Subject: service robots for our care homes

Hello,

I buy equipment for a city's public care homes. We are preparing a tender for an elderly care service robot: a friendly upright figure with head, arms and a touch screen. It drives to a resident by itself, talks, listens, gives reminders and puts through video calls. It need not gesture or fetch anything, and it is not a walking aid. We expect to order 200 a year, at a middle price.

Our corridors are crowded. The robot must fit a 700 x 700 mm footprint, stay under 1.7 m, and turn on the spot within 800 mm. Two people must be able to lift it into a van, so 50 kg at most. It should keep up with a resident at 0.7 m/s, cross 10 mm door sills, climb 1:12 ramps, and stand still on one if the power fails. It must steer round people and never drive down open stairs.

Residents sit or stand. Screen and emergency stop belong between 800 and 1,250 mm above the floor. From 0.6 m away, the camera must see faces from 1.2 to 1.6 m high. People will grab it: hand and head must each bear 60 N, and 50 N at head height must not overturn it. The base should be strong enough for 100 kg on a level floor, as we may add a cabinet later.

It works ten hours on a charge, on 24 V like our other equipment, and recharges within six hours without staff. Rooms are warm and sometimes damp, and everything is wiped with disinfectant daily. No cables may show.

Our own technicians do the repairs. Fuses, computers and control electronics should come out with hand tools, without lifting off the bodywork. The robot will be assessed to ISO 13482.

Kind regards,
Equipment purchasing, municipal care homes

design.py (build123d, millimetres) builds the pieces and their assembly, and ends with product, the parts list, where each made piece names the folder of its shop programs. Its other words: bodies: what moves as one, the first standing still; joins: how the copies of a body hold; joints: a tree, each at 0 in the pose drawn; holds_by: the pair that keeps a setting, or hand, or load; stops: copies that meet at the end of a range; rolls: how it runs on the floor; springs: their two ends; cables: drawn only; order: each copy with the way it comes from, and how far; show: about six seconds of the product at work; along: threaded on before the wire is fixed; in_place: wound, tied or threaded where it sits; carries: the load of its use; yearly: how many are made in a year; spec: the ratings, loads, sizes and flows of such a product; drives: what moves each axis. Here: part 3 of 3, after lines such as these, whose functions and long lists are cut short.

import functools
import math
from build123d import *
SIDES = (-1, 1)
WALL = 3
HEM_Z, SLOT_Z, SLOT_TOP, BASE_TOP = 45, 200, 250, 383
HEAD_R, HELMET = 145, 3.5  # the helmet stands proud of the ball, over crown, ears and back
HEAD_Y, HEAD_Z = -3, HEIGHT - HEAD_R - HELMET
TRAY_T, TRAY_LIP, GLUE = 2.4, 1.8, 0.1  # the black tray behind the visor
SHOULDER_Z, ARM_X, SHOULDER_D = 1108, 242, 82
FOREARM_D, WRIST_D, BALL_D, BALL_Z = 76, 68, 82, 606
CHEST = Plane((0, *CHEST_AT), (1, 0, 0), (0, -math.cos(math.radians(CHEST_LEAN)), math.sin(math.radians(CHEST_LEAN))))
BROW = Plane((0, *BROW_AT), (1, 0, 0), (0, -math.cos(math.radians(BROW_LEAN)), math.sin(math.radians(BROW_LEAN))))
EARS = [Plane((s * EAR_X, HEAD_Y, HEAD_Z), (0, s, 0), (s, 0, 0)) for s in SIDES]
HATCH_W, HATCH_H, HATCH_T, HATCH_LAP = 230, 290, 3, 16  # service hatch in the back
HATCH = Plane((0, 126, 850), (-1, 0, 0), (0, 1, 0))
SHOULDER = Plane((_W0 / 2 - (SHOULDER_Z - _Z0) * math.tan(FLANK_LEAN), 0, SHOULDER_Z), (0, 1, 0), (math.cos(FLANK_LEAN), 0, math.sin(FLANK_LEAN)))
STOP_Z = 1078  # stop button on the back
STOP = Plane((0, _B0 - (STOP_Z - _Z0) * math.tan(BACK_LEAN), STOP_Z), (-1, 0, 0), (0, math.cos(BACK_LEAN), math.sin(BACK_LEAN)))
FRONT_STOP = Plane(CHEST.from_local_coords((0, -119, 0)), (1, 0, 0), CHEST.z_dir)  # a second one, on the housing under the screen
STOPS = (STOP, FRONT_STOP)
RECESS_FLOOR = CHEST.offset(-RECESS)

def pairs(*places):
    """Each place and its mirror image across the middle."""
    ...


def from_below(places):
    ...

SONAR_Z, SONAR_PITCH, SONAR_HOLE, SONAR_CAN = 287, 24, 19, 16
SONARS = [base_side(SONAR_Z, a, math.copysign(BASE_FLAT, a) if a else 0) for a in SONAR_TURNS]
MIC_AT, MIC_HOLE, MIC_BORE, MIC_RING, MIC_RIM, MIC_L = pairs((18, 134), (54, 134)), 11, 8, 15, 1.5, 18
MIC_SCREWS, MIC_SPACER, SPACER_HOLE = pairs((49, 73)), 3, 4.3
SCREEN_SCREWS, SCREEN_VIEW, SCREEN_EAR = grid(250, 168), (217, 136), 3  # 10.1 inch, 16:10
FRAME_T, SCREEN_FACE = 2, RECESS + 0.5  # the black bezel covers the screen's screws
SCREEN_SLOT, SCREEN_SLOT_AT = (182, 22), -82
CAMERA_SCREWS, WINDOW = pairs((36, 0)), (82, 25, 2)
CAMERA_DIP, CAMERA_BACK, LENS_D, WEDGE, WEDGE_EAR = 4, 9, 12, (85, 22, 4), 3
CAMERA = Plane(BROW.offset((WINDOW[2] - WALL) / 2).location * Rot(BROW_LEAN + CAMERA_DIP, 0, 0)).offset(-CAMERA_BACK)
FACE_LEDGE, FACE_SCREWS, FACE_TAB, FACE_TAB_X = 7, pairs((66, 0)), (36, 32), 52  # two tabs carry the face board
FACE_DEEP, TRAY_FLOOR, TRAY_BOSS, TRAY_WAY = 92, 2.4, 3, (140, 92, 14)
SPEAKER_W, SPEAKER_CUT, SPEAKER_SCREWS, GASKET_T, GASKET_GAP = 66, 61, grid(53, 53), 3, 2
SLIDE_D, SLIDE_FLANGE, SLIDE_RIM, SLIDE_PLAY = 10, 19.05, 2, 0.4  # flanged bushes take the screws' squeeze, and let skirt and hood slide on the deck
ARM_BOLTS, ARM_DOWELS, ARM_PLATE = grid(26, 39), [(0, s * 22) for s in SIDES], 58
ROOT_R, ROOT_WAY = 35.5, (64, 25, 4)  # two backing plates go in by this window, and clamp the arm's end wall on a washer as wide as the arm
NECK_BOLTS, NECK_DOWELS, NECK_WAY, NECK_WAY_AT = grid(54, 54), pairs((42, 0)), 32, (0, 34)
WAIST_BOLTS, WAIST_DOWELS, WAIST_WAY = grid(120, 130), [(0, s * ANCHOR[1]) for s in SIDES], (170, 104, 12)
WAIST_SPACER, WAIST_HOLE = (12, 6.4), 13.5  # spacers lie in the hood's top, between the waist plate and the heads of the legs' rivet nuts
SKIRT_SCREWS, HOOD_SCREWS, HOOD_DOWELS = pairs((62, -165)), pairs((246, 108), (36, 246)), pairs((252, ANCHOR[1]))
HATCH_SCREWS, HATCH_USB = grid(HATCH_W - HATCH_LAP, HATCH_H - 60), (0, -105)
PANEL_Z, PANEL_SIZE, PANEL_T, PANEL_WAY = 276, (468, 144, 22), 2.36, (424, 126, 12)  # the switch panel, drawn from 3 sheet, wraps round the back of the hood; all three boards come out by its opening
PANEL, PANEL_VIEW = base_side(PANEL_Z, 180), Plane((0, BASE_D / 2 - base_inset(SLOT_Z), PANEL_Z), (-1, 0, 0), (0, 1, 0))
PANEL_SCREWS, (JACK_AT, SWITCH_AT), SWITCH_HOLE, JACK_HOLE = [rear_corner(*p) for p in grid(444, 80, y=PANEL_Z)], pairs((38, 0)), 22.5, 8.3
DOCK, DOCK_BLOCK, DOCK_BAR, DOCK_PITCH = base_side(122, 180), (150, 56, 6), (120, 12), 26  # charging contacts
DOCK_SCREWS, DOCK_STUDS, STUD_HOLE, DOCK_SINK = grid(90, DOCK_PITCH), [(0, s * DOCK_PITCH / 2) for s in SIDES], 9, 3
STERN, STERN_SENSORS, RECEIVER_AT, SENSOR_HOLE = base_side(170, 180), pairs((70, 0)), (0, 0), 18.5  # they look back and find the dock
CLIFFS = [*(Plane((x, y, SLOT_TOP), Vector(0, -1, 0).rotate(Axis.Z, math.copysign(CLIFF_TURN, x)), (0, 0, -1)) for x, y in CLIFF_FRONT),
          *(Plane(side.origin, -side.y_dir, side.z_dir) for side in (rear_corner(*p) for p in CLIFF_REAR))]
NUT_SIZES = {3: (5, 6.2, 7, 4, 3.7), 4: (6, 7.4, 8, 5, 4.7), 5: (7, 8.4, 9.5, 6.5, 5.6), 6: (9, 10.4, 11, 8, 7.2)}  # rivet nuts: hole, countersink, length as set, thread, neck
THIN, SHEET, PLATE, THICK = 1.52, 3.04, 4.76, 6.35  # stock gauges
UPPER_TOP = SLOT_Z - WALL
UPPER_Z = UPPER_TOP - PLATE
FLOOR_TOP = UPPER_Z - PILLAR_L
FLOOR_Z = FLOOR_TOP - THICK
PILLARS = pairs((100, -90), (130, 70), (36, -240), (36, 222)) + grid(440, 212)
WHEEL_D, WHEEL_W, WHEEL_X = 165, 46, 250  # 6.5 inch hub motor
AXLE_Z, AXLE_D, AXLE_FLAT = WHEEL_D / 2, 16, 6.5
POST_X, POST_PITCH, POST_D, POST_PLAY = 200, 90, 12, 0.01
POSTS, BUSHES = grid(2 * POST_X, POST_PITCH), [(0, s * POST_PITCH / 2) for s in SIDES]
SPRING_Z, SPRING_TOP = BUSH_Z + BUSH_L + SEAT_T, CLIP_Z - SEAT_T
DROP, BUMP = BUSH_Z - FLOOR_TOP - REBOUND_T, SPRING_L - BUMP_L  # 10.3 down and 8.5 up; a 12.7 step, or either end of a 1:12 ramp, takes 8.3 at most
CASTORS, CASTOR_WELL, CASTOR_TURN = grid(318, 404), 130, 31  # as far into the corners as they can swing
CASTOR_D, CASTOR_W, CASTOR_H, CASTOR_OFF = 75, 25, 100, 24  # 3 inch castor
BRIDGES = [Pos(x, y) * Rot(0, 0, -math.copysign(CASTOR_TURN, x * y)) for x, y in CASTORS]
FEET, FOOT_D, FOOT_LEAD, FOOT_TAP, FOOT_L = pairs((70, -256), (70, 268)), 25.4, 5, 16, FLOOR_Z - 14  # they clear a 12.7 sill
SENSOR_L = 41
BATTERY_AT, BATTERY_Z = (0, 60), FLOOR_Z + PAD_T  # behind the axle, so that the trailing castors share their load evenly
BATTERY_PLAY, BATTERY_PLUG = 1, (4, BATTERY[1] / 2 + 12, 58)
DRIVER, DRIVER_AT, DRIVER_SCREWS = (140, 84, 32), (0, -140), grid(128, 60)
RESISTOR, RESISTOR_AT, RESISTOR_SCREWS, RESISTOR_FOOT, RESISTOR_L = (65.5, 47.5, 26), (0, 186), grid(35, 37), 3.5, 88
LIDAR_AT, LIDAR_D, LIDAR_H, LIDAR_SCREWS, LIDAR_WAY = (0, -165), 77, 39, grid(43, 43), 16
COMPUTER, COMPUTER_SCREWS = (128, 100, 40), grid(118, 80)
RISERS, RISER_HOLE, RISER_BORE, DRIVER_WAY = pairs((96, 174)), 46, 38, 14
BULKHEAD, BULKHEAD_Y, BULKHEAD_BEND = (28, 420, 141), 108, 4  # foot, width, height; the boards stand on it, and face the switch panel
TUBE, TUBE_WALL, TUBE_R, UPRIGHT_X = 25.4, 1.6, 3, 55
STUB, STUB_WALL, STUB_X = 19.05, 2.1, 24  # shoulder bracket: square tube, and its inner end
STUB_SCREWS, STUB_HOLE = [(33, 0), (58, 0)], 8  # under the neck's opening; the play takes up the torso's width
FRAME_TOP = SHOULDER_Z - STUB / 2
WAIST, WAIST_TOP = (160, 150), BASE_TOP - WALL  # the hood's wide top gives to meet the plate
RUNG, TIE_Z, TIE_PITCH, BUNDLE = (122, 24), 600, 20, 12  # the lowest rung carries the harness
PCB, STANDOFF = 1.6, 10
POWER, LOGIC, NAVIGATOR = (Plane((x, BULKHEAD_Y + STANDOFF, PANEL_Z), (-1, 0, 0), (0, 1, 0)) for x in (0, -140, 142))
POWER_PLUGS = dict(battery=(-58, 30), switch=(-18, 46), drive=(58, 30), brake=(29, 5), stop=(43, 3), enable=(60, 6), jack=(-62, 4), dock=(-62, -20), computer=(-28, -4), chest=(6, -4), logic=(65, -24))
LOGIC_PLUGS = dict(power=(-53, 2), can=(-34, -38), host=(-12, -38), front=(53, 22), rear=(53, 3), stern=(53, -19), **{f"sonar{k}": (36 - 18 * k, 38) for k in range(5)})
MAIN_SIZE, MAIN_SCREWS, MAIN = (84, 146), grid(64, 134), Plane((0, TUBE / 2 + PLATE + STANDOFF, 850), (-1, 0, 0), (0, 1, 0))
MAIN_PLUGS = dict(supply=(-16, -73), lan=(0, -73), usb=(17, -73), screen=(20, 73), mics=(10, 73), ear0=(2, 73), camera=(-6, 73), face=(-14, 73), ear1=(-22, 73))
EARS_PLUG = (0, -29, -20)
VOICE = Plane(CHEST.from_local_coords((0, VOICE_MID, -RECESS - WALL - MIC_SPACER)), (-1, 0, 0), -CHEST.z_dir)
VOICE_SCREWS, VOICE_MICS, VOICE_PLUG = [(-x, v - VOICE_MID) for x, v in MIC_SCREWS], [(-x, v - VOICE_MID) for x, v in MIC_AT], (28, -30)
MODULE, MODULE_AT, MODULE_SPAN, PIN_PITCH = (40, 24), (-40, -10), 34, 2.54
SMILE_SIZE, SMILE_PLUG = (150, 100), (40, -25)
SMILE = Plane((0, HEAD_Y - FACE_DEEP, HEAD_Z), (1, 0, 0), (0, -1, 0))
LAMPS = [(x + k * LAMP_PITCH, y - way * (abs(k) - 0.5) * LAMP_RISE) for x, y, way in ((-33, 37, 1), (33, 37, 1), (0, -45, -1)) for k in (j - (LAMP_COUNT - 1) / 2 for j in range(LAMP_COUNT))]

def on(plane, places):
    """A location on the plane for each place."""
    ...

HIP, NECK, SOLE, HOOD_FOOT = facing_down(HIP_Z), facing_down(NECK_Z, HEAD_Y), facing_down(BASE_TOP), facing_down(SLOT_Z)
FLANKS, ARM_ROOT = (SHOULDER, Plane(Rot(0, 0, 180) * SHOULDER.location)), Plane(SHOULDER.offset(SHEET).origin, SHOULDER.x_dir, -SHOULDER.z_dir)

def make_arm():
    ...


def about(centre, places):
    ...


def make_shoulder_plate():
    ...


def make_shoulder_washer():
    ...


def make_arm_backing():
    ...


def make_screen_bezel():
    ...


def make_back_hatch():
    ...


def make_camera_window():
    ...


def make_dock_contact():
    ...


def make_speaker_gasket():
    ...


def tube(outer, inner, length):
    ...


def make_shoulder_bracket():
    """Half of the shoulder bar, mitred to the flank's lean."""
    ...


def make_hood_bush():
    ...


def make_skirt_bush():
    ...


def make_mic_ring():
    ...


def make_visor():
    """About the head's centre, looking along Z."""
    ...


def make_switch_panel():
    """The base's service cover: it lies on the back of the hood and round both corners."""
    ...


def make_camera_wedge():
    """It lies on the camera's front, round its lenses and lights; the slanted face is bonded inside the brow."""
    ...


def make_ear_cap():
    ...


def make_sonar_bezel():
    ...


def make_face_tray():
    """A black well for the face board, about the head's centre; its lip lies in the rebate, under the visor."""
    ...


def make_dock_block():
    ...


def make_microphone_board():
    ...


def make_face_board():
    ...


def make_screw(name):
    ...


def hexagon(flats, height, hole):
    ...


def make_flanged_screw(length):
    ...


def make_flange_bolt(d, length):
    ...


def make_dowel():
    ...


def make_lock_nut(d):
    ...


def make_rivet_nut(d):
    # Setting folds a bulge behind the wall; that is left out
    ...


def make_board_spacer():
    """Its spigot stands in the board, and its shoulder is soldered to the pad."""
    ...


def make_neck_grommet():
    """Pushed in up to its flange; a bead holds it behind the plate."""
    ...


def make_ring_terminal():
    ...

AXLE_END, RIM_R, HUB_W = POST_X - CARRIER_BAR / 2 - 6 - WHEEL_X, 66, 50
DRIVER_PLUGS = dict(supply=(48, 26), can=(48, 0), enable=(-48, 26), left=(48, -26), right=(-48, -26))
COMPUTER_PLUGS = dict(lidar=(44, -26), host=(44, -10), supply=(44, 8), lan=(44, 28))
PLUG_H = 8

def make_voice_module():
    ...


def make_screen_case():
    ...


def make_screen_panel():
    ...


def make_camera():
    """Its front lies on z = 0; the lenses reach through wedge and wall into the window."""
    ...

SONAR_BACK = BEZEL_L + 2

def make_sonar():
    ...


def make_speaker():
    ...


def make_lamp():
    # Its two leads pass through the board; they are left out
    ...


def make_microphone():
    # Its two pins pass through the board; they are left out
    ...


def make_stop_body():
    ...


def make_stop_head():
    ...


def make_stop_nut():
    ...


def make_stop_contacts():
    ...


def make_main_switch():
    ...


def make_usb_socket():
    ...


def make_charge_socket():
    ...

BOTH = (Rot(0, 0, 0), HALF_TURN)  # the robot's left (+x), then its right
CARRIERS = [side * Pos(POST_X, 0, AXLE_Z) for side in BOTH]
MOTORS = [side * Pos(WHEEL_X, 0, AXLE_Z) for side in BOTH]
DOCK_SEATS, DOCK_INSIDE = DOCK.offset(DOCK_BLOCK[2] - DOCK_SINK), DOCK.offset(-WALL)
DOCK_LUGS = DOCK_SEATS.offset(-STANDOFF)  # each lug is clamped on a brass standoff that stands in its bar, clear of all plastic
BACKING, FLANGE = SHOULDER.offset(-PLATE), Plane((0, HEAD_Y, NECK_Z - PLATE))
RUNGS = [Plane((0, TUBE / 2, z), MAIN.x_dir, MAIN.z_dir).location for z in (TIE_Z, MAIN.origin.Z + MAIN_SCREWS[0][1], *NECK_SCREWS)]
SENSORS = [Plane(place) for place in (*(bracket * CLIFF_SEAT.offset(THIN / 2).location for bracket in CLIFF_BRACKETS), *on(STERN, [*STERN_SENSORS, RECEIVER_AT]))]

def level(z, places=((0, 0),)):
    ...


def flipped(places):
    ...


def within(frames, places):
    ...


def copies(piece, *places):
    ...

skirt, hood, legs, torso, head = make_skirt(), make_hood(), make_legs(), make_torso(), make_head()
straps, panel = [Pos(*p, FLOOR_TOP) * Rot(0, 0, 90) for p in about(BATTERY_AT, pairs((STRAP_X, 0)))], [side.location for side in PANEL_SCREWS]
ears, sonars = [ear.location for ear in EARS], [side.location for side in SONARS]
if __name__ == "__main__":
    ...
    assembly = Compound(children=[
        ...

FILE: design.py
        *copies(make_neck_grommet(), on(NECK, from_below([NECK_WAY_AT]))),  # Neck grommet
        *copies(make_rivet_nut(6), RUNGS[2:]),  # Post nut
        *copies(make_screw("ISO7380 M6x16"), within(RUNGS[2:], level(PLATE))),  # Post screw
        skirt,  # Skirt-1
        hood,  # Base hood-1
        legs,  # Leg pedestal-1
        torso,  # Torso-1
        head,  # Head-1
        *copies(make_arm(), BOTH),  # Arm
        *copies(make_dowel(), level(UPPER_Z, HOOD_DOWELS), level(WAIST_TOP - PLATE, WAIST_DOWELS), on(FLANGE, NECK_DOWELS), within(BOTH, on(BACKING, ARM_DOWELS))),  # Dowel
        *copies(make_skirt_bush(), level(UPPER_TOP, SKIRT_SCREWS)),  # Skirt bush
        *copies(make_screw("ISO7380 M4x10"), level(SLOT_Z + SLIDE_PLAY + SLIDE_RIM, SKIRT_SCREWS)),  # Skirt screw
        *copies(make_rivet_nut(5), on(HOOD_FOOT, from_below(HOOD_SCREWS)), on(SOLE, WAIST_BOLTS), on(NECK, NECK_BOLTS)),  # Shell nut
        *copies(make_hood_bush(), flipped(level(SLOT_Z, HOOD_SCREWS))),  # Hood bush
        *copies(make_screw("ISO4762 M5x20"), flipped(level(UPPER_Z - SLIDE_PLAY - SLIDE_RIM, HOOD_SCREWS))),  # Hood screw
        *copies(tube(*WAIST_SPACER, WALL), level(WAIST_TOP, WAIST_BOLTS)),  # Waist spacer
        *copies(make_screw("ISO4762 M5x16"), flipped(level(WAIST_TOP - PLATE, WAIST_BOLTS))),  # Waist screw
        *copies(make_screw("ISO4762 M5x16"), flipped(on(FLANGE, NECK_BOLTS))),  # Neck screw
        *copies(make_shoulder_bracket(), within(BOTH, level(SHOULDER_Z))),  # Shoulder bracket
        *copies(make_shoulder_plate(), within(BOTH, [BACKING.location])),  # Shoulder plate
        *copies(make_flange_bolt(6, 25), within(BOTH, level(FRAME_TOP + STUB, STUB_SCREWS))),  # Bracket screw
        *copies(make_shoulder_washer(), within(BOTH, [SHOULDER.location])),  # Shoulder washer
        *copies(make_arm_backing(), within(BOTH, within([SHOULDER.offset(SHEET + WALL + GLUE / 2).location], BOTH))),  # Arm backing
        *copies(make_screw("ISO4762 M5x16"), within(BOTH, flipped(on(BACKING, ARM_BOLTS)))),  # Arm bolt
        DOCK.location * make_dock_block(),  # Dock block-1
        *copies(make_dock_contact(), on(DOCK_SEATS, DOCK_STUDS)),  # Dock contact
        *copies(make_ring_terminal(), flipped(on(DOCK_LUGS, DOCK_STUDS))),  # Ring terminal
        *copies(make_flanged_screw(12), flipped(on(DOCK_INSIDE, DOCK_SCREWS))),  # Dock screw
        *copies(make_sonar_bezel(), within(sonars, level(0, pairs((SONAR_PITCH / 2, 0))))),  # Sonar bezel
        *copies(make_sonar(), sonars),  # Sonar module
        *copies(make_rivet_nut(4), on(HATCH, HATCH_SCREWS), panel),  # Hatch nut
        HATCH.location * make_back_hatch(),  # Back hatch-1
        make_switch_panel(),  # Switch panel-1
        *copies(make_flanged_screw(12), on(HATCH.offset(HATCH_T), HATCH_SCREWS), within(panel, level(PANEL_T))),  # Hatch screw
        *copies(make_main_switch(), on(PANEL.offset(PANEL_T), [SWITCH_AT])),  # Main switch
        *copies(make_charge_socket(), on(PANEL.offset(PANEL_T), [JACK_AT])),  # Charge socket
        *copies(make_usb_socket(), on(HATCH.offset(HATCH_T), [HATCH_USB])),  # USB socket
        *copies(hexagon(26, 4, 22), flipped(on(PANEL, [SWITCH_AT]) + on(HATCH, [HATCH_USB]))),  # Panel nut
        *copies(hexagon(13, 4, 8), flipped(on(PANEL, [JACK_AT]))),  # Socket nut
        *copies(make_stop_body(), [stop.location for stop in STOPS]),  # Stop body
        *copies(make_stop_head(), [stop.location for stop in STOPS]),  # Stop head
        *copies(make_stop_nut(), [stop.offset(2 - WALL).location for stop in STOPS]),  # Stop nut
        *copies(make_stop_contacts(), [stop.location for stop in STOPS]),  # Stop contacts
        RECESS_FLOOR.location * make_screen_case(),  # Screen case-1
        RECESS_FLOOR.location * make_screen_panel(),  # Screen panel-1
        *copies(make_rivet_nut(4), on(RECESS_FLOOR, SCREEN_SCREWS)),  # Screen nut
        *copies(make_flanged_screw(12), on(RECESS_FLOOR.offset(SCREEN_EAR), SCREEN_SCREWS)),  # Screen screw
        RECESS_FLOOR.offset(SCREEN_FACE - FRAME_T).location * make_screen_bezel(),  # Screen bezel-1
        *copies(make_mic_ring(), on(CHEST, MIC_AT)),  # Microphone ring
        *copies(tube(MIC_BORE + 0.3, 5.8, 4), on(CHEST.offset(-MIC_L), MIC_AT)),  # Microphone sleeve
        *copies(make_microphone(), flipped(on(VOICE, VOICE_MICS))),  # Microphone
        VOICE.location * make_microphone_board(),  # Microphone board-1
        *copies(make_voice_module(), on(VOICE.offset(PCB), [MODULE_AT])),  # Voice module
        *copies(make_board_spacer(), on(VOICE, VOICE_SCREWS)),  # Board spacer
        *copies(make_screw("ISO10642 M3x8"), on(RECESS_FLOOR.offset(-0.04), MIC_SCREWS)),  # Microphone screw
        *copies(make_lock_nut(3), flipped(on(SMILE.offset(-TRAY_BOSS - TRAY_FLOOR), FACE_SCREWS))),  # Lock nut M3
        *copies(make_rivet_nut(3), within(ears, level(0, SPEAKER_SCREWS))),  # Speaker nut
        CAMERA.location * make_camera(),  # Camera-1
        CAMERA.location * make_camera_wedge(),  # Camera wedge-1
        *copies(make_screw("ISO7380 M3x8"), on(CAMERA.offset(WEDGE_EAR), CAMERA_SCREWS)),  # Camera screw
        BROW.location * make_camera_window(),  # Camera window-1
        *copies(make_speaker_gasket(), within(ears, level(GASKET_GAP - GASKET_T))),  # Speaker gasket
        *copies(tube(6, 3.2, GASKET_GAP), within(ears, level(0, SPEAKER_SCREWS))),  # Speaker spacer
        *copies(make_speaker(), within(ears, level(GASKET_GAP))),  # Speaker
        *copies(make_screw("ISO7380 M3x10"), within(ears, level(GASKET_GAP + 0.8, SPEAKER_SCREWS))),  # Speaker screw
        *copies(make_ear_cap(), ears),  # Ear cap
        SMILE.offset(-FACE_DEEP).location * make_face_tray(),  # Face tray-1
        SMILE.location * make_face_board(),  # Face board-1
        *copies(make_lamp(), on(SMILE.offset(PCB), LAMPS)),  # Face LED
        *copies(make_screw("ISO7380 M3x12"), on(SMILE.offset(PCB), FACE_SCREWS)),  # Face screw
        SMILE.offset(-FACE_DEEP).location * make_visor(),  # Visor-1
    ])


# ================================================================ the product
def made(name, material, finish, **more):
    return name, {"folder": name.lower().replace(" ", "_").replace("-", "_"), "material": material, "finish": finish, **more}


def unit(name, bought, material, finish, grams, *threads, **more):
    return name, {"bought": bought, "material": material, "finish": finish, "grams": grams, **({"threads": list(threads)} if threads else {}), **more}


def thread(d, pitch, start, end, at=(0, 0), male=False):
    return {"male": male, "d": d, "pitch": pitch, "from": [*at, start], "to": [*at, end]}


def rivet_nut(name, d, pitch, grams):
    _, _, length, threaded, _ = NUT_SIZES[d]
    return unit(name, f"blind rivet nut M{d}, small countersunk head, sheet 2-4, steel", "zinc steel", "zinc steel", grams, thread(d, pitch, threaded - length, -length))


def named(piece, first, last=None):
    """Copies 1 to first, or first to last."""
    return [f"{piece}-{k}" for k in (range(first, last + 1) if last else range(1, first + 1))]


def share(piece, k, count):
    """The k-th set of count copies."""
    return named(piece, k * count + 1, (k + 1) * count)


def put(what, way=None, travel=0):
    step = {"put": [what] if isinstance(what, str) else what}
    return step | {"from": list(way), "travel": travel} if way else step


def led(what, *moves):
    """Put in along several straight moves, given from its place outward."""
    return put(what) | {"path": [list(m) for m in moves]}


def group(name, *steps):
    return {"group": name, "steps": list(steps)}


def spot(plane, place, z=0.0):
    return plane.from_local_coords((*place[:2], z))


def cable(d, colour, *corners, start="chassis"):
    """A lead through the corners, bent at four diameters; its first end may ride on another body."""
    points, through = [Vector(*p) if isinstance(p, tuple) else p for p in corners], []
    ways = [(b - a).normalized() for a, b in zip(points, points[1:])]
    through.append((points[0], ways[0]))
    for k, (before, after) in enumerate(zip(ways, ways[1:]), 1):
        run = 4 * d * math.tan(math.radians(before.get_angle(after)) / 2)
        through += [(points[k] - before * run, before), (points[k] + after * run, after)]
    through.append((points[-1], ways[-1]))
    through = [t for k, t in enumerate(through) if not k or (t[0] - through[k - 1][0]).length > 0.5]
    return {"d": d, "finish": f"{colour} rubber", "through": [[start if k < 2 else "chassis", [round(v, 2) for v in p], [round(v, 4) for v in w]] for k, (p, w) in enumerate(through)]}


def rise(point, z):
    """A plug's place, and the corner straight over it."""
    return point, Vector(point.X, point.Y, z)


def lane(centre, k, count, radius, *heights):
    """Corners on the k-th of count upright lanes through a round opening."""
    a = 2 * math.pi * k / count
    return [Vector(centre[0] + radius * math.cos(a), centre[1] + radius * math.sin(a), z) for z in heights]


def riser(side, k, z):
    """Up the k-th of a riser's six lanes, from that height to just over the deck."""
    return lane(RISERS[side > 0], k, 6, 12, z, DECK_RUN)


def spine(k, *heights):
    return lane((0, (TUBE - BUNDLE) / 2), k, 3, 3, *heights)


def throat(k, *heights):
    return lane(about((0, HEAD_Y), [NECK_WAY_AT])[0], k, 4, 5, *heights)


def astern(point, y):
    """A plug's place on the bulkhead, and the corner straight behind it."""
    return point, Vector(point.X, y, point.Z)


def arch(plug, corner, z):
    """The same, with a further corner straight over the first."""
    return plug, *rise(corner, z)


def power(name, y, pin=(0, 0)):
    return astern(spot(POWER, *about(POWER_PLUGS[name], [pin]), PCB), y)


def logic(name, y, pin=(0, 0)):
    return astern(spot(LOGIC, *about(LOGIC_PLUGS[name], [pin]), PCB), y)


def driver(name, z):
    return rise(spot(Plane((*DRIVER_AT, FLOOR_Z)), DRIVER_PLUGS[name], DRIVER[2] + PLUG_H), z)


def computer(name, y):
    return astern(spot(NAVIGATOR, COMPUTER_PLUGS[name], COMPUTER[2] + PLUG_H), y)


def main(name, z):
    return rise(spot(MAIN, MAIN_PLUGS[name], PCB + PLUG_H / 2), z)


def behind(plane, place, deep, more):
    """A socket behind the plane, and the corner further in."""
    return spot(plane, place, -deep), spot(plane, place, -deep - more)


WHITE, BLUE, STEEL, ALLOY, POWDER = "white paint", "#1f93c8 paint", "mild steel S235", "aluminium 6061-T6", "dark grey paint"
MOTOR = "brushless hub motor 6.5 inch, 24 V 150 W, 5 N m, Hall sensors, 1024-line encoder and spring-applied brake 3 N m, splash-proof IP54"
CASTOR = "swivel castor, top plate 77 x 67, 75 x 25 polyurethane, offset 24, 75 kg"
SCREEN = "capacitive touch screen 10.1 inch, 1280 x 800, 12 V 4 W"
STOP_BUTTON = "emergency stop button 22 mm, 40 mm head, twist release, 2 NC"
# Screws that go into tapped holes and rivet nuts have a locking patch; the others have lock nuts. No screw has a loose washer.
SCREWS = {"Castor bolt": "ISO7380 M8x16", "Foot bolt": "ISO7380 M8x20", "Lock nut M8": "ISO7040 M8", "Bridge screw": "ISO7380 M5x10", "Floor screw": "ISO7380 M5x16", "Deck screw": "ISO10642 M5x16", "Foot screw": "ISO7380 M6x20",
          "Cap screw": "ISO4762 M5x16", "Bush screw": "ISO4762 M4x10", "Spring seat": "ISO7089 M12", "Spring clip": "DIN6799 10", "Battery screw": "ISO7380 M5x8", "Driver screw": "ISO7380 M4x6", "Resistor screw": "ISO7380 M4x10",
          "Board screw": "ISO7380 M3x6", "Lidar screw": "ISO7380 M3x10", "Post screw": "ISO7380 M6x16", "Hood screw": "ISO4762 M5x20", "Waist screw": "ISO4762 M5x16", "Neck screw": "ISO4762 M5x16", "Arm bolt": "ISO4762 M5x16",
          "Skirt screw": "ISO7380 M4x10", "Sensor screw": "ISO7380 M3x6", "Microphone screw": "ISO10642 M3x8", "Lock nut M3": "ISO10511 M3", "Camera screw": "ISO7380 M3x8",
          "Speaker screw": "ISO7380 M3x10", "Tray screw": "ISO7380 M5x10", "Bulkhead screw": "ISO7380 M4x8", "Socket nut": "ISO4035 M8x1"}
HANDS = ("left", "right")
CORNERS = ("front right", "front left", "rear right", "rear left")
ABOVE, BELOW, AHEAD, ASTERN = Vector(0, 0, 1), Vector(0, 0, -1), Vector(0, -1, 0), Vector(0, 1, 0)
OUTWARD = (Vector(1, 0, 0), Vector(-1, 0, 0))
SHOULDERS = [Vector(s * SHOULDER.z_dir.X, 0, SHOULDER.z_dir.Z) for s in (1, -1)]
SPRING_AT = [(s * POST_X, s * y) for s in (1, -1) for _, y in BUSHES]
PACK_PLUG = Vector(*BATTERY_PLUG) + Vector(*BATTERY_AT, BATTERY_Z)
DECK_RUN, ROOF_RUN = UPPER_TOP + 16, UPPER_TOP + BULKHEAD[2] + 10  # leads cross the base over the deck, or over the bulkhead
PANEL_LOOP, HATCH_LOOP = 140, 660  # how far to each side, and down to what height, the covers' service loops reach
SENSOR_RUNS = [("rear", -3, 144, 270), ("rear", 3, 200, 206), ("stern", 6, 180, 230), ("stern", -6, 168, 214), ("stern", 0, 174, 222)]  # the skirt's: plug, place on it, and the run's y and z

product = {
    "name": "Elder-care service robot",
    "yearly": 200,
    "pieces": dict([
        *(made(name, "PA6", WHITE) for name in ("Skirt", "Base hood", "Leg pedestal", "Torso", "Head", "Arm")),
        made("Back hatch", "ABS", WHITE),
        made("Switch panel", "ABS", WHITE),
        made("Visor", "acrylic", "#060814 clear"),  # smoked; the lamps shine through it
        made("Camera window", "acrylic", "black plastic"),
        made("Screen bezel", "acrylic", "black plastic"),
        made("Ear cap", "resin", BLUE),
        made("Sonar bezel", "ABS", "black plastic"),
        made("Face tray", "resin", "#08080c plastic"),
        made("Camera wedge", "resin", "#08080c plastic"),
        made("Dock block", "acetal (POM)", "black plastic"),
        made("Anti-tip foot", "acetal (POM)", "black plastic"),
        made("Dock contact", "brass C260", "nickel"),
        made("Microphone ring", ALLOY, "aluminium"),
        *(made(name, ALLOY, "aluminium") for name in ("Base plate", "Upper plate", "Battery tray", "Driver tray", "Pillar", "Wheel carrier", "Hood bush", "Skirt bush")),
        made("Bulkhead", "aluminium 5052-H32", "aluminium"),
        made("Shoulder washer", ALLOY, WHITE),
        made("Bump tube", "TPU", "black rubber"),
        made("Guide post", "steel C45", "steel"),
        made("Suspension spring", "spring steel", "blackened steel"),
        *(made(name, STEEL, "zinc steel") for name in ("Castor bridge", "Axle cap", "Battery strap", "Battery chock", "Sensor bracket", "Arm backing")),
        *(made(name, STEEL, POWDER) for name in ("Foot plate", "Upright", "Waist plate", "Rung", "Top plate", "Neck foot", "Neck tube", "Neck flange", "Shoulder bracket", "Shoulder plate")),
        made("Rebound washer", "rubber NR", "black rubber"),
        made("Battery pad", "rubber EPDM", "black rubber"),
        made("Strap cushion", "foam", "black foam"),
        made("Speaker gasket", "foam", "black foam"),
        *(made(name, "FR4", "green") for name in ("Power board", "Controller board", "Microphone board")),
        made("Face board", "FR4", "black"),
        unit("Motor stator", MOTOR, "steel", "steel", 1500),
        unit("Motor rotor", MOTOR, "aluminium", "black paint", 1200),
        unit("Motor tyre", MOTOR, "rubber", "black rubber", 400),
        unit("Castor plate", CASTOR, "zinc steel", "zinc steel", 153),
        unit("Castor fork", CASTOR, "zinc steel", "zinc steel", 194),
        unit("Castor wheel", CASTOR, "rubber", "grey", 87),
        unit("Guide bush", "long linear ball bushing LMH12LUU, 12 x 21 x 57, two-bolt flange, sealed, 657 N", "steel", "steel", 105),
        unit("Battery", "lithium-ion pack 24 V 25 Ah with protection board and thermistor", "PVC", "blue plastic", 3400),
        unit("Motor driver", "two-channel hub motor servo driver 24 V, 15 A rated, 30 A peak, CAN, with logic supply, stop input and two brake outputs", "aluminium", "black paint", 420),
        unit("Brake resistor", "aluminium-housed power resistor 1.5 ohm 100 W", "aluminium", "aluminium", 115),
        unit("Proximity sensor", "infrared time-of-flight proximity switch M18 x 45, 30 to 800 mm, taught window, 10 ms, 12 V, NPN", "PBT", "black plastic", 22, thread(18, 1, -32, -0.5, male=True)),
        unit("Dock receiver", "infrared docking receiver M18 x 45, 38 kHz, 12 V, NPN", "PBT", "black plastic", 22, thread(18, 1, -32, -0.5, male=True)),
        unit("Sensor nut", "sensor nut M18 x 1", "pa6", "black plastic", 1.2, thread(18, 1, 0, 4)),
        unit("Voice module", "voice module for four microphones, with converters, beam forming and echo cancelling, USB 5 V 1 W", "FR4", "green", 7),
        unit("Navigation computer", "fanless navigation computer 12 V 12 W", "aluminium", "dark grey paint", 520),
        unit("Main board", "Android main board, six cores, 4 GB, 4G, Wi-Fi, audio amplifier, with heat sink, 12 V 8 W", "FR4", "green", 140),
        unit("Lidar", "2D lidar 360 degrees, 12 m, enclosed, USB 5 V 2 W", "PC", "black plastic", 190, *(thread(3, 0.5, 0, 7, p) for p in LIDAR_SCREWS)),
        unit("Sonar module", "ultrasonic ranging module 40 kHz, two 16 mm transducers, 5 V", "aluminium", "#26262a paint", 10),
        unit("Screen case", SCREEN, "aluminium", "black plastic", 620),
        unit("Screen panel", SCREEN, "IPS panel", "#c4f0ee plastic", 220),
        unit("Camera", "twin-lens USB camera 5 MP, field 80 by 64 degrees, 5 V 1 W", "ABS", "#1c1c22 plastic", 32, *(thread(3, 0.5, 0, -8, p) for p in CAMERA_SCREWS)),
        unit("Speaker", "full-range loudspeaker 66 x 66 x 33, 4 ohm, 6 W", "zinc steel", "black paint", 138),
        unit("Face LED", "blue LED 3 mm, 3 V 20 mA", "epoxy", "#5c9aff plastic", 0.1),
        unit("Microphone", "omnidirectional electret capsule, 6 mm, -42 dB, 2 V", "aluminium", "black", 0.35),
        unit("Microphone sleeve", "silicone boot 5.8 x 8.3 x 4", "silicone", "black rubber", 0.13),  # squeezed 20% between capsule and ring
        unit("Stop body", STOP_BUTTON, "pa6", "yellow plastic", 14, thread(22, 1.5, -13, -0.5, male=True)),
        unit("Stop head", STOP_BUTTON, "pa6", "red plastic", 14),
        unit("Stop nut", STOP_BUTTON, "pa6", "grey plastic", 4, thread(22, 1.5, -8, -2)),
        unit("Stop contacts", STOP_BUTTON, "pa6", "grey plastic", 28),
        unit("Main switch", "latching push switch 22 mm, 24 V DC 30 A", "stainless steel", "stainless steel", 32, thread(22, 1.5, -14, -0.5, male=True)),
        unit("USB socket", "USB-A panel socket 22 mm", "pa6", "black plastic", 12, thread(22, 1.5, -14, -0.5, male=True)),
        unit("Charge socket", "DC panel socket 5.5 x 2.5, 30 V 7 A", "brass", "nickel", 5, thread(8, 1, -10, -0.5, male=True)),
        unit("Panel nut", "panel nut M22 x 1.5", "brass", "nickel", 6, thread(22, 1.5, 0, 4)),
        unit("Standoff", "hexagon standoff M3 x 10, male-female, brass", "brass", "brass", 1.7, thread(3, 0.5, 0, -6, male=True), thread(3, 0.5, STANDOFF, STANDOFF - 7)),
        unit("Board spacer", "solder-on spacer for circuit boards, M3 x 3, tinned brass", "brass", "tin", 0.6, thread(3, 0.5, -MIC_SPACER, PCB - 0.1)),
        unit("Speaker spacer", "aluminium spacer, plain, M3 x 2", "aluminium", "aluminium", 0.11),
        unit("Waist spacer", "aluminium spacer, plain, M6 x 3", "aluminium", "aluminium", 0.66),  # one size up, so that its screw finds the bore blind
        unit("Neck grommet", "push-in rubber grommet 25 x 19 x 5", "rubber", "black rubber", 3.3),

        unit("Cable tie", "cable tie 3.6 x 100", "pa6", "black plastic", 0.4),
        unit("Grommet", "rubber grommet 46 x 38 x 5", "rubber", "black rubber", 8),
        unit("Ring terminal", "insulated ring terminal M3, blue", "tinned copper", "tin", 1),
        unit("Dowel", "spring pin 4 x 16, slotted, ISO 8752", "spring steel", "blackened steel", 0.9),
        unit("Spigot screw", "flange bolt DIN 6921 M5 x 10, 8.8", "zinc steel", "zinc steel", 4.4, thread(5, 0.8, 0, -10, male=True)),
        unit("Bracket screw", "flange bolt DIN 6921 M6 x 25, 8.8", "zinc steel", "zinc steel", 10, thread(6, 1, 0, -25, male=True)),
        *(unit(name, "flanged button head screw ISO 7380-2 M4 x 12", "zinc steel", "zinc steel", 1.9, thread(4, 0.7, 0, -12, male=True)) for name in ("Dock screw", "Hatch screw", "Screen screw")),
        rivet_nut("Speaker nut", 3, 0.5, 0.6),
        *(rivet_nut(name, 4, 0.7, 0.9) for name in ("Hatch nut", "Screen nut")),
        rivet_nut("Shell nut", 5, 0.8, 1.3),
        rivet_nut("Post nut", 6, 1, 2.7),
        *((name, {"bought": size}) for name, size in SCREWS.items()),
        ("Face screw", {"bought": "ISO7380 M3x12", "finish": "blackened steel"}),
    ]),
    "bodies": {
        "chassis": ["Base plate-1"],
        **{f"{hand} carrier": [c for piece, n in (("Wheel carrier", 1), ("Guide bush", 2), ("Bush screw", 4), ("Motor stator", 1), ("Axle cap", 1), ("Cap screw", 4), ("Spring seat", 2), ("Bump tube", 2)) for c in share(piece, k, n)] for k, hand in enumerate(HANDS)},
        **{f"{hand} wheel": [f"Motor rotor-{k}", f"Motor tyre-{k}"] for k, hand in enumerate(HANDS, 1)},
        **{f"{corner} {part}": [f"Castor {part}-{k}"] for k, corner in enumerate(CORNERS, 1) for part in ("fork", "wheel")},
        "stop button": ["Stop head-1"],
        "front stop button": ["Stop head-2"],
    },
    "joins": [
        *([u, plate_, "weld"] for u in named("Upright", 2) for plate_ in ("Foot plate-1", "Waist plate-1", "Top plate-1", *named("Rung", 4))),  # MIG fillets
        *(["Neck tube-1", end, "weld"] for end in ("Neck foot-1", "Neck flange-1")),
        *([f"Shoulder bracket-{k}", f"Shoulder plate-{k}", "weld"] for k in (1, 2)),
        *([pin, piece, "press"] for k, piece in enumerate(("Upper plate-1", "Waist plate-1", "Neck flange-1", *named("Shoulder plate", 2))) for pin in share("Dowel", k, 2)),
        *([f"Bump tube-{k}", f"Spring seat-{k}", "rests"] for k in range(1, 5)),
        *([f"Spring seat-{k}", f"Guide bush-{k}", "rests"] for k in range(1, 5)),
        *([f"Spring clip-{k}", f"Guide post-{k}", "snap"] for k in range(1, 5)),
        *([washer, "Base plate-1", "glue"] for washer in named("Rebound washer", 4)),
        *(["Battery pad-1", other, "glue"] for other in ("Battery tray-1", "Battery-1")),  # tape on both faces, so that the pack comes down with its tray
        ["Cable tie-1", "Rung-1", "tie"],
        ["Neck grommet-1", "Neck flange-1", "snap"],
        ["Leg pedestal-1", "Torso-1", "glue"],  # primed and bonded with polyurethane before painting: the two are one trunk
        *([f"Strap cushion-{k}", f"Battery strap-{k}", "glue"] for k in (1, 2)),
        *([nut, wall, "crimp"] for nuts, wall in (
            (named("Hatch nut", 4) + named("Screen nut", 4), "Torso-1"), (named("Hatch nut", 5, 8) + named("Shell nut", 4), "Base hood-1"), (named("Shell nut", 5, 8), "Leg pedestal-1"),
            (named("Shell nut", 9, 12) + named("Speaker nut", 8), "Head-1"), (named("Post nut", 2), "Neck tube-1")) for nut in nuts),
        *([backing, f"Arm-{k + 1}", "glue"] for k in range(2) for backing in share("Arm backing", k, 2)),  # the bond only keeps them in place for the bolts
        *([bezel, "Base hood-1", "glue"] for bezel in named("Sonar bezel", 10)),
        *([f"Sonar module-{k + 1}", bezel, "glue"] for k in range(5) for bezel in share("Sonar bezel", k, 2)),
        *([ring, "Torso-1", "glue"] for ring in named("Microphone ring", 4)),
        *([f"Microphone sleeve-{k}", f"Microphone-{k}", "press"] for k in range(1, 5)),
        *([part, "Microphone board-1", "solder"] for part in (*named("Microphone", 4), *named("Board spacer", 2), "Voice module-1")),
        *([lamp, "Face board-1", "solder"] for lamp in named("Face LED", len(LAMPS))),
        # Tray, wedge, window, ear caps, visor and bezel are held by adhesive transfer tape, and peel off for service.
        *([piece, "Head-1", "glue"] for piece in ("Face tray-1", "Camera wedge-1", "Camera window-1", *named("Ear cap", 2))),
        ["Visor-1", "Face tray-1", "glue"],
        ["Screen bezel-1", "Screen case-1", "glue"],
    ],
    "joints": [
        *({"name": f"{hand} suspension", "type": "slide", "on": "chassis", "moves": f"{hand} carrier", "at": list(CARRIERS[k].position), "axis": [0, 0, 1], "range": [-DROP, BUMP]} for k, hand in enumerate(HANDS)),
        *({"name": f"{hand} wheel", "type": "hinge", "on": f"{hand} carrier", "moves": f"{hand} wheel", "at": list(MOTORS[k].position), "axis": [1, 0, 0]} for k, hand in enumerate(HANDS)),
        *({"name": f"{corner} swivel", "type": "hinge", "on": "chassis", "moves": f"{corner} fork", "at": [x, y, CASTOR_H], "axis": [0, 0, 1]} for corner, (x, y) in zip(CORNERS, CASTORS)),
        *({"name": f"{corner} castor", "type": "hinge", "on": f"{corner} fork", "moves": f"{corner} wheel", "at": [x, y + CASTOR_OFF, CASTOR_D / 2], "axis": [1, 0, 0]} for corner, (x, y) in zip(CORNERS, CASTORS)),
        *({"name": name, "type": "slide", "on": "chassis", "moves": name, "at": list(spot(stop, (0, 0), 39)), "axis": list(-stop.z_dir), "range": [0, 5], "holds_by": [f"Stop head-{k}", f"Stop body-{k}"]}
          for k, (name, stop) in enumerate(zip(("stop button", "front stop button"), STOPS), 1)),
    ],
    "stops": [stop for k, hand in enumerate(HANDS) for stop in (
        {"joint": f"{hand} suspension", "at": -DROP, "between": [f"Guide bush-{2 * k + 1}", f"Rebound washer-{2 * k + 1}"]},
        {"joint": f"{hand} suspension", "at": BUMP, "between": [f"Bump tube-{2 * k + 1}", f"Spring seat-{2 * k + 5}"]})],
    "springs": [{"copy": f"Suspension spring-{k + 1}", "from": [f"{HANDS[k // 2]} carrier", [x, y, SPRING_Z]], "to": ["chassis", [x, y, SPRING_TOP]]} for k, (x, y) in enumerate(SPRING_AT)],
    "drives": [{"joint": f"{hand} wheel", "by": [f"Motor stator-{k}", f"Motor rotor-{k}"], "rated": 5, "peak": 12, "speed": 960, "brake": True} for k, hand in enumerate(HANDS, 1)],
    "rolls": {"along": [0, -1, 0], "wheels": [*([f"{hand} wheel", f"Motor tyre-{k}"] for k, hand in enumerate(HANDS, 1)), *([f"{corner} castor", f"Castor wheel-{k}"] for k, corner in enumerate(CORNERS, 1))]},
    # Rails, all from the power board, which also ties ground to the chassis by one screw:
    #   24 V, 20 A peak: battery, 25 A fuse, main switch; then two relays in series to the motor driver
    #   24 V, behind a 5 A fuse: the two converters, the driver's logic, each relay's coil through its own contact of both stop buttons in series, and both brakes, 0.5 A, through the first
    #   12 V, 3 A: first converter; navigation computer, lidar, six proximity sensors and the dock receiver, 1.4 A
    #   12 V, 3 A: second converter; main board with screen, camera, voice module, face board and speakers, 2.3 A at full volume
    #   5 V, 0.1 A: regulator on the second converter; controller board and the five sonar modules
    #   charge, 29.4 V 5 A: barrel socket or dock contacts, each through its own diode and the fuse to the battery; the barrel socket's voltage holds a relay open
    # Each motor's three phases, Hall sensors, encoder and brake reach the driver in one lead through its axle; the driver lifts the brakes only while it holds the wheels itself.
    # The controller reads both stop circuits, the first relay's rest contact, and the voltages of drive, battery, socket and dock.
    # Only after a start on the screen does it close the second relay, wait while 33 ohm charges the driver, and close the first.
    # Either stop button drops both relays, the driver's stop input and the brakes; so do the main switch, either fuse and the pack's cut-out. The brakes' 2 x 3 N m are 73 N at the tyres: 1.7 m/s2, and twice the 34 N of a 1:12 ramp.
    # Switched off, it can be pushed against its brakes with 80 N, low on the legs; the motors then work into the brake resistor.
    # The drop sensors lead every wheel by 260 going ahead and by 150 astern, at any angle to an edge. With 30 ms and 1.5 m/s2 it stops in 184 from its 0.7 m/s, and in 65 from its 0.4 m/s astern; down a ramp it keeps to 0.6 m/s and 1 m/s2, which is 198.
    # Each lead has as many cores as its plug, and is drawn as one round cable from socket to socket
    # The controller board commands the driver over CAN and reads sonars and sensors; the navigation computer has the lidar and the controller.
    # The main board has screen, camera, voice module with its loudspeaker reference, speakers, face and USB socket, and an Ethernet lead to the navigation computer.
    "cables": [
        cable(6, "red", *astern(PACK_PLUG, RISERS[1][1]), *riser(1, 3, PACK_PLUG.Z), *power("battery", 160)[::-1]),  # unplugged behind the panel, it lets the pack come down
        cable(6, "red", *driver("supply", 146), *riser(-1, 0, 146), *power("drive", 174)[::-1]),  # unplugged there too, the driver's three leads to the deck come down with it
        *(cable(6, "black", (s * (WHEEL_X + AXLE_END + 6), 0, AXLE_Z), (s * 135, 0, AXLE_Z), (s * 135, -22, 136), (s * 125, -110, 136), *driver(hand, 136)[::-1], start=f"{hand} carrier") for s, hand in zip((1, -1), HANDS)),
        cable(4, "grey", *driver("can", 158), (-30, 65, 158), *riser(-1, 4, 158), *logic("can", 150)[::-1]),
        cable(3, "yellow", *driver("enable", 170), (-30, 65, 170), *riser(-1, 5, 170), *power("enable", 160)[::-1]),
        *(cable(3, "black", end, end + Vector(s * 20, 0, 0), (end.X + s * 20, end.Y, z), *riser(-1, k, z), *power("brake", y, (-2.5 * s, 0))[::-1])
          for s, k, z, y in ((-1, 2, 122, 194), (1, 1, 130, 184)) for end in [Vector(RESISTOR_AT[0] + s * RESISTOR_L / 2, RESISTOR_AT[1], FLOOR_TOP + RESISTOR[2] / 2)]),
        cable(3, "grey", *power("logic", 144), *logic("power", 144)[::-1]),
        cable(4, "red", *power("computer", 186), *computer("supply", 186)[::-1]),
        cable(4, "black", (*LIDAR_AT, UPPER_TOP - PLUG_H), (*LIDAR_AT, 170), (30, 65, 170), *riser(1, 1, 170), *computer("lidar", 186)[::-1]),
        cable(3, "grey", *logic("host", 204), *computer("host", 204)[::-1]),
        # The leads to switch panel and back hatch have service loops: each cover comes off far enough for a hand to unplug it.
        cable(6, "red", *power("switch", 185), (-PANEL_LOOP, 185, 324), (-PANEL_LOOP, 210, 270), *behind(PANEL, SWITCH_AT, 31, 26)[::-1]),
        cable(4, "black", *power("jack", 148), (40, 170, 295), (40, 210, 324), (PANEL_LOOP, 210, 324), (PANEL_LOOP, 224, 272), *behind(PANEL, JACK_AT, 13, 30)[::-1]),
        *(cable(2.5, colour, end, end - Vector(dx, 0, 0), (end.X - dx, 245, end.Z), (x, 245, end.Z), (x, 216, end.Z), (x, 216, DECK_RUN), *power("dock", y, (0, 3 * s))[::-1])
          for s, colour, (_, v), dx, x, y in zip(SIDES, ("black", "red"), DOCK_STUDS, (14, 14), (7, 3.5), (144, 150)) for end in [spot(DOCK_LUGS, (18, v), -2.5)]),
        *(cable(3, "grey", *arch(*plug, ROOF_RUN), (plug[0].X, -60, ROOF_RUN), *behind(side, (0, 0), SONAR_BACK + PLUG_H, 14)[::-1]) for k, side in enumerate(SONARS) for plug in [logic(f"sonar{k}", 144)]),
        *(cable(3, "grey", *arch(*logic("front", 158 - 4 * s, (0, 3 * s)), ROOF_RUN + 14 - 4 * s), (-140, 20 * s, ROOF_RUN + 14 - 4 * s), *behind(eye, (0, 0), SENSOR_L, 80)[::-1]) for s, eye in zip(SIDES, SENSORS)),
        *(cable(3, "grey", *arch(*behind(eye, (0, 0), SENSOR_L, 20), z), (-150, y + 4, z), *logic(plug, y, (0, v))[::-1]) for eye, (plug, v, y, z) in zip(SENSORS[2:], SENSOR_RUNS)),
        cable(4, "red", *arch(*power("chest", 156), ROOF_RUN), *spine(0, ROOF_RUN, 660), *main("supply", 710)[::-1]),
        cable(5, "blue", *arch(*computer("lan", 190), ROOF_RUN + 8), *spine(1, ROOF_RUN + 8, 670), *main("lan", 720)[::-1]),
        cable(4, "yellow", *arch(*power("stop", 156), ROOF_RUN), *spine(2, ROOF_RUN, 840), (27, 0, 880), (27, 0, 985), (27, 62, 1005), (0, 62, 1030), (0, 62, STOP_Z - 6), spot(STOP, (0, 0), -47)),
        cable(4, "yellow", spot(STOP, (-7, 0), -47), spot(STOP, (-7, 0), -70), (27, 20, 1065), (27, -72, 1050), (27, -72, 935), *behind(FRONT_STOP, (0, 0), 47, 33)[::-1]),  # it puts the two buttons in series
        cable(4, "black", *main("usb", HATCH_LOOP), *arch(*behind(HATCH, HATCH_USB, 23, 25), HATCH_LOOP)[::-1]),
        cable(5, "black", *main("screen", 943), (-22, -40, 943), *behind(RECESS_FLOOR, (-20, SCREEN_SLOT_AT), PLUG_H, 35)[::-1]),
        cable(4, "grey", *main("mics", 990), (-27, 10, 1005), (-27, -66, 1020), *behind(VOICE, VOICE_PLUG, -PCB, -38)[::-1]),
        cable(4, "black", *main("camera", 1000), *throat(3, 1060, 1300), *behind(CAMERA, (0, 0), 19, 45)[::-1]),
        cable(4, "red", *main("face", 1000), *throat(1, 1060, 1250), *behind(SMILE, SMILE_PLUG, 0, 35)[::-1]),
        *(cable(4, "white", *main(f"ear{k}", 1000), *throat(2 - 2 * k, 1060, 1235), end - Vector(0, 0, 25), end)
          for k, ear in enumerate(EARS) for end in [spot(ear, EARS_PLUG, EARS_PLUG[2] + GASKET_GAP)]),
    ],
    # The base plate stands on trestles. The chassis is built, wired and tried in the open; then the shells are lowered over it, and their leads are plugged through the switch panel's opening.
    "order": [
        put("Base plate-1"),
        *(group(f"{corner} castor", put(f"Castor bridge-{k + 1}"), put([f"Castor {part}-{k + 1}" for part in ("plate", "fork", "wheel")], BELOW, 80),
                *(led(share("Castor bolt", 2 * k + j, 2), BELOW * 17, Plane(BRIDGES[k]).y_dir * (60 * s)) for j, s in enumerate(SIDES)), put(share("Lock nut M8", k, 4), ABOVE, 20))
          for k, corner in enumerate(CORNERS)),
        *(put(f"@{corner} castor", ABOVE, 80) for corner in CORNERS),
        put(named("Bridge screw", 16), ABOVE, 70),
        put(named("Anti-tip foot", len(FEET)), BELOW, 20),
        put(named("Foot screw", len(FEET)), ABOVE, 70),
        put(named("Guide post", 4), ABOVE, 70),
        put(named("Spigot screw", 4), BELOW, 25),
        *(put(what, ABOVE, 160) for what in (named("Rebound washer", 4), named("Guide bush", 4), named("Wheel carrier", 2), named("Spring seat", 4), named("Bump tube", 4), named("Suspension spring", 4), named("Spring seat", 5, 8))),
        *(put(share("Spring clip", k, 2), -OUTWARD[k], 30) for k in range(2)),
        *(group(f"strap {k}", put(f"Battery strap-{k}"), put(f"Strap cushion-{k}", BELOW, 85)) for k in (1, 2)),
        *(put(what, ABOVE, 150) for what in (named("Battery chock", 2), "@strap 1", "@strap 2", named("Battery screw", 8), "Brake resistor-1", named("Resistor screw", 4), named("Pillar", len(PILLARS)))),
        put(named("Floor screw", len(PILLARS)), BELOW, 50),
        group("driver", put("Driver tray-1"), put("Motor driver-1", ABOVE, 20), put(named("Driver screw", 4), ABOVE, 50)),
        put("@driver", BELOW, 130),
        put(named("Tray screw", 5, 8), BELOW, 50),
        group("frame", put("Foot plate-1"), put(named("Upright", 2), ABOVE, 20), put("Waist plate-1", ABOVE, 750), put(named("Rung", 4), ASTERN, 80), put("Top plate-1", ABOVE, 20),
              put(named("Dowel", 3, 4), ABOVE, 30), led("Grommet-3", ABOVE * 25, AHEAD * 300)),
        group("deck", put("Upper plate-1"), put(named("Dowel", 2), ABOVE, 30), put(named("Grommet", 2), ABOVE, 20), put("Lidar-1", ABOVE, 20), put(named("Lidar screw", 4), BELOW, 20),
              put("@frame", ABOVE, 50), led(named("Foot bolt", 4), ABOVE * 40), put(named("Lock nut M8", 17, 20), BELOW, 20)),
        put("@deck", ABOVE, 40),
        put(named("Deck screw", len(PILLARS)), ABOVE, 40),
        put(named("Bush screw", 8), BELOW, 80),  # through the base plate, now that the posts are held at both ends
        *(put(what, BELOW, 170) for k in range(2) for what in ([f"Motor {part}-{k + 1}" for part in ("stator", "rotor", "tyre")], f"Axle cap-{k + 1}", share("Cap screw", k, 4))),  # 1.8 N m each: the clamp holds 30 N m
        put("Bulkhead-1", ABOVE, 40),
        put(named("Bulkhead screw", 4), ABOVE, 40),
        *(put(what, ASTERN, 180) for what in (named("Standoff", 12), ["Power board-1", "Controller board-1", "Navigation computer-1"], named("Board screw", 12))),
        put("Cable tie-1") | {"in_place": "tied"},
        *(group(f"drop sensor {k}", put(f"Sensor bracket-{k}"), put(f"Proximity sensor-{k}", eye.z_dir, 50), put(f"Sensor nut-{k}", -eye.z_dir, 50)) for k, eye in enumerate(SENSORS[:4], 1)),
        group("skirt", put("Skirt-1"), put("Dock block-1", DOCK.z_dir, 30), put(named("Dock contact", 2), DOCK.z_dir, 30),
              *(put(what, -DOCK.z_dir, 30) for what in (named("Dock screw", 4), named("Standoff", 17, 18), named("Ring terminal", 2), named("Board screw", 17, 18))),
              put([*named("Proximity sensor", 5, 6), "Dock receiver-1"], STERN.z_dir, 60), led(named("Sensor nut", 5, 7), -STERN.z_dir * 45, BELOW * 150),
              *(step for k in (2, 3) for step in (led(f"@drop sensor {k + 1}", -CLIFFS[k].z_dir * 20, BELOW * 170), put(share("Sensor screw", k, 2), CLIFFS[k].z_dir, 30)))),
        put("@skirt", ABOVE, 1100),
        *(put(named(what, 2), ABOVE, 50) for what in ("Skirt bush", "Skirt screw")),
        group("hood", put("Base hood-1"), *(put(f"Hatch nut-{k}", side.z_dir, 30) for k, side in enumerate(PANEL_SCREWS, 5)), put(named("Shell nut", 4), BELOW, 20),
              *(step for k, side in enumerate(SONARS) for step in (put(share("Sonar bezel", k, 2), side.z_dir, 40), led(f"Sonar module-{k + 1}", -side.z_dir * 20, Vector(0, 60, SONAR_Z) - side.origin, BELOW * 120))),
              *(step for k in (0, 1) for step in (led(f"@drop sensor {k + 1}", ABOVE * 5, Vector(0, 60, SLOT_TOP) - CLIFFS[k].origin, BELOW * 130), put(share("Sensor screw", k, 2), BELOW, 60)))),
        put("@hood", ABOVE, 950),
        *(put(named(what, 4), BELOW, 220) for what in ("Hood bush", "Hood screw")),  # through the holes in the base plate
        put(named("Waist spacer", 4), ABOVE, 20),
        group("legs", put("Leg pedestal-1"), put(named("Shell nut", 5, 8), BELOW, 20)),
        group("microphone array", put("Microphone board-1"), put(named("Board spacer", 2), CHEST.z_dir, 15), put("Voice module-1", -CHEST.z_dir, 15), put(named("Microphone", 4), CHEST.z_dir, 15), put(named("Microphone sleeve", 4), CHEST.z_dir, 15)),
        group("trunk", put("Torso-1"), put("@legs", BELOW, 40), put(named("Hatch nut", 4), ASTERN, 30), put(named("Screen nut", 4), CHEST.z_dir, 50), put(named("Microphone ring", 4), CHEST.z_dir, 50),
              led("@microphone array", -CHEST.z_dir * 60, BELOW * 250, ASTERN * 250), put(named("Microphone screw", 2), CHEST.z_dir, 60),
              put(["Screen case-1", "Screen panel-1"], CHEST.z_dir, 60), put(named("Screen screw", 4), CHEST.z_dir, 40), put("Screen bezel-1", CHEST.z_dir, 30),
              put(["Stop body-1", "Stop head-1"], STOP.z_dir, 40), *(led(what, -STOP.z_dir * 60, BELOW * 220, ASTERN * 150) for what in ("Stop nut-1", "Stop contacts-1")),
              put(["Stop body-2", "Stop head-2"], FRONT_STOP.z_dir, 40), *(led(what, -FRONT_STOP.z_dir * 60, ASTERN * 320) for what in ("Stop nut-2", "Stop contacts-2"))),
        put("@trunk", ABOVE, 760),
        put(named("Waist screw", 4), BELOW, 400),  # through the holes in both plates
        *(step for k, hand in enumerate(HANDS) for step in (
            group(f"{hand} shoulder", put(f"Shoulder plate-{k + 1}"), put(f"Shoulder bracket-{k + 1}", -OUTWARD[k], 20), put(share("Dowel", 3 + k, 2), SHOULDERS[k], 30)),
            group(f"{hand} arm", put(f"Arm-{k + 1}"), *(led(backing, FLANKS[k].y_dir * (s * (ROOT_R + ROOT_WAY[1] / 2) / 2), -SHOULDERS[k] * 30) for s, backing in zip(SIDES, share("Arm backing", k, 2))),
                  put(f"Shoulder washer-{k + 1}", -SHOULDERS[k], 30), put(f"@{hand} shoulder", -SHOULDERS[k], 30), put(share("Arm bolt", k, 4), -SHOULDERS[k], 30)),
            put(f"@{hand} arm", OUTWARD[k], 180))),
        put(named("Bracket screw", 4), ABOVE, 130),  # through the neck's opening
        group("neck post", put("Neck tube-1"), put("Neck foot-1", ABOVE, 90), put("Neck flange-1", ABOVE, 20), put(named("Post nut", 2), ASTERN, 30), put(named("Dowel", 5, 6), ABOVE, 30), put("Neck grommet-1", ABOVE, 20)),
        group("camera", put("Camera-1"), put("Camera wedge-1", CAMERA.z_dir, 20), put(named("Camera screw", 2), CAMERA.z_dir, 20)),
        group("lamps", put("Face board-1"), put(named("Face LED", len(LAMPS)), AHEAD, 10)),
        group("face", put("Face tray-1"), put("@lamps", AHEAD, 70), put(named("Face screw", 2), AHEAD, 70), put(named("Lock nut M3", 2), ASTERN, 20)),
        group("head", put("Head-1"), put(named("Shell nut", 9, 12), BELOW, 20), put("@neck post", BELOW, 30), put(named("Neck screw", 4), BELOW, 30),
              led("@camera", -CAMERA.z_dir * 14, -BROW.z_dir * 26, BELOW * 75, AHEAD * 100), put("Camera window-1", BROW.z_dir, 30),
              *(put(what, ear.z_dir, 50) for k, ear in enumerate(EARS)
                for what in (share("Speaker nut", k, 4), f"Speaker gasket-{k + 1}", share("Speaker spacer", k, 4), f"Speaker-{k + 1}", share("Speaker screw", k, 4), f"Ear cap-{k + 1}")),
              put("@face", AHEAD, 80), put("Visor-1", AHEAD, 60)),
        put("@head", ABOVE, 330),
        *(put(what, ASTERN, 150) for what in (named("Post screw", 2), named("Standoff", 13, 16), "Main board-1", named("Board screw", 13, 16))),  # through the hatch
        group("battery", put("Battery tray-1"), put("Battery pad-1", ABOVE, 20), put("Battery-1", ABOVE, 20)),
        put("@battery", BELOW, 130),
        put(named("Tray screw", 4), BELOW, 50),
        group("switch panel", put("Switch panel-1"), put(["Main switch-1", "Charge socket-1"], PANEL.z_dir, 50), put(["Panel nut-1", "Socket nut-1"], -PANEL.z_dir, 50)),
        put("@switch panel", PANEL.z_dir, 60),
        *(put(f"Hatch screw-{k}", side.z_dir, 30) for k, side in enumerate(PANEL_SCREWS, 5)),
        group("back hatch", put("Back hatch-1"), put("USB socket-1", ASTERN, 40), put("Panel nut-2", AHEAD, 40)),
        put("@back hatch", ASTERN, 60),
        put(named("Hatch screw", 4), ASTERN, 30),
    ],
    "show": [
        {"light": True, "seconds": 0.5},
        {"move": {"roll": 700}, "seconds": 2},
        {"move": {"left wheel": 200, "right wheel": -200, **{f"{corner} swivel": round(math.degrees(math.atan2(y, x))) for corner, (x, y) in zip(CORNERS, CASTORS)}}, "seconds": 1.2},
        {"move": {"left wheel": 0, "right wheel": 0, **{f"{corner} swivel": round(math.degrees(math.atan2(-y, -x))) for corner, (x, y) in zip(CORNERS, CASTORS)}}, "seconds": 1.2},
        {"move": {"roll": 0, **{f"{corner} swivel": 0 for corner in CORNERS}}, "seconds": 1.6},
    ],
    "carries": [{"on": ["Foot plate-1"], "newtons": 1000}],
    "spec": {"size": [600, 580, 1500], "grams": 42000, "volts": 24, "watts": 48, "run_hours": 10,
             "loads": [{"on": "Arm-1", "newtons": 60, "way": [1, 0, 0], "at": [ARM_X + BALL_D / 2, 0, BALL_Z]},  # 30 N m at the shoulder
                       {"on": "Head-1", "newtons": 60, "way": [0, -1, 0], "at": [0, HEAD_Y + HEAD_R, HEAD_Z]}]},  # 10 N m at the neck
}
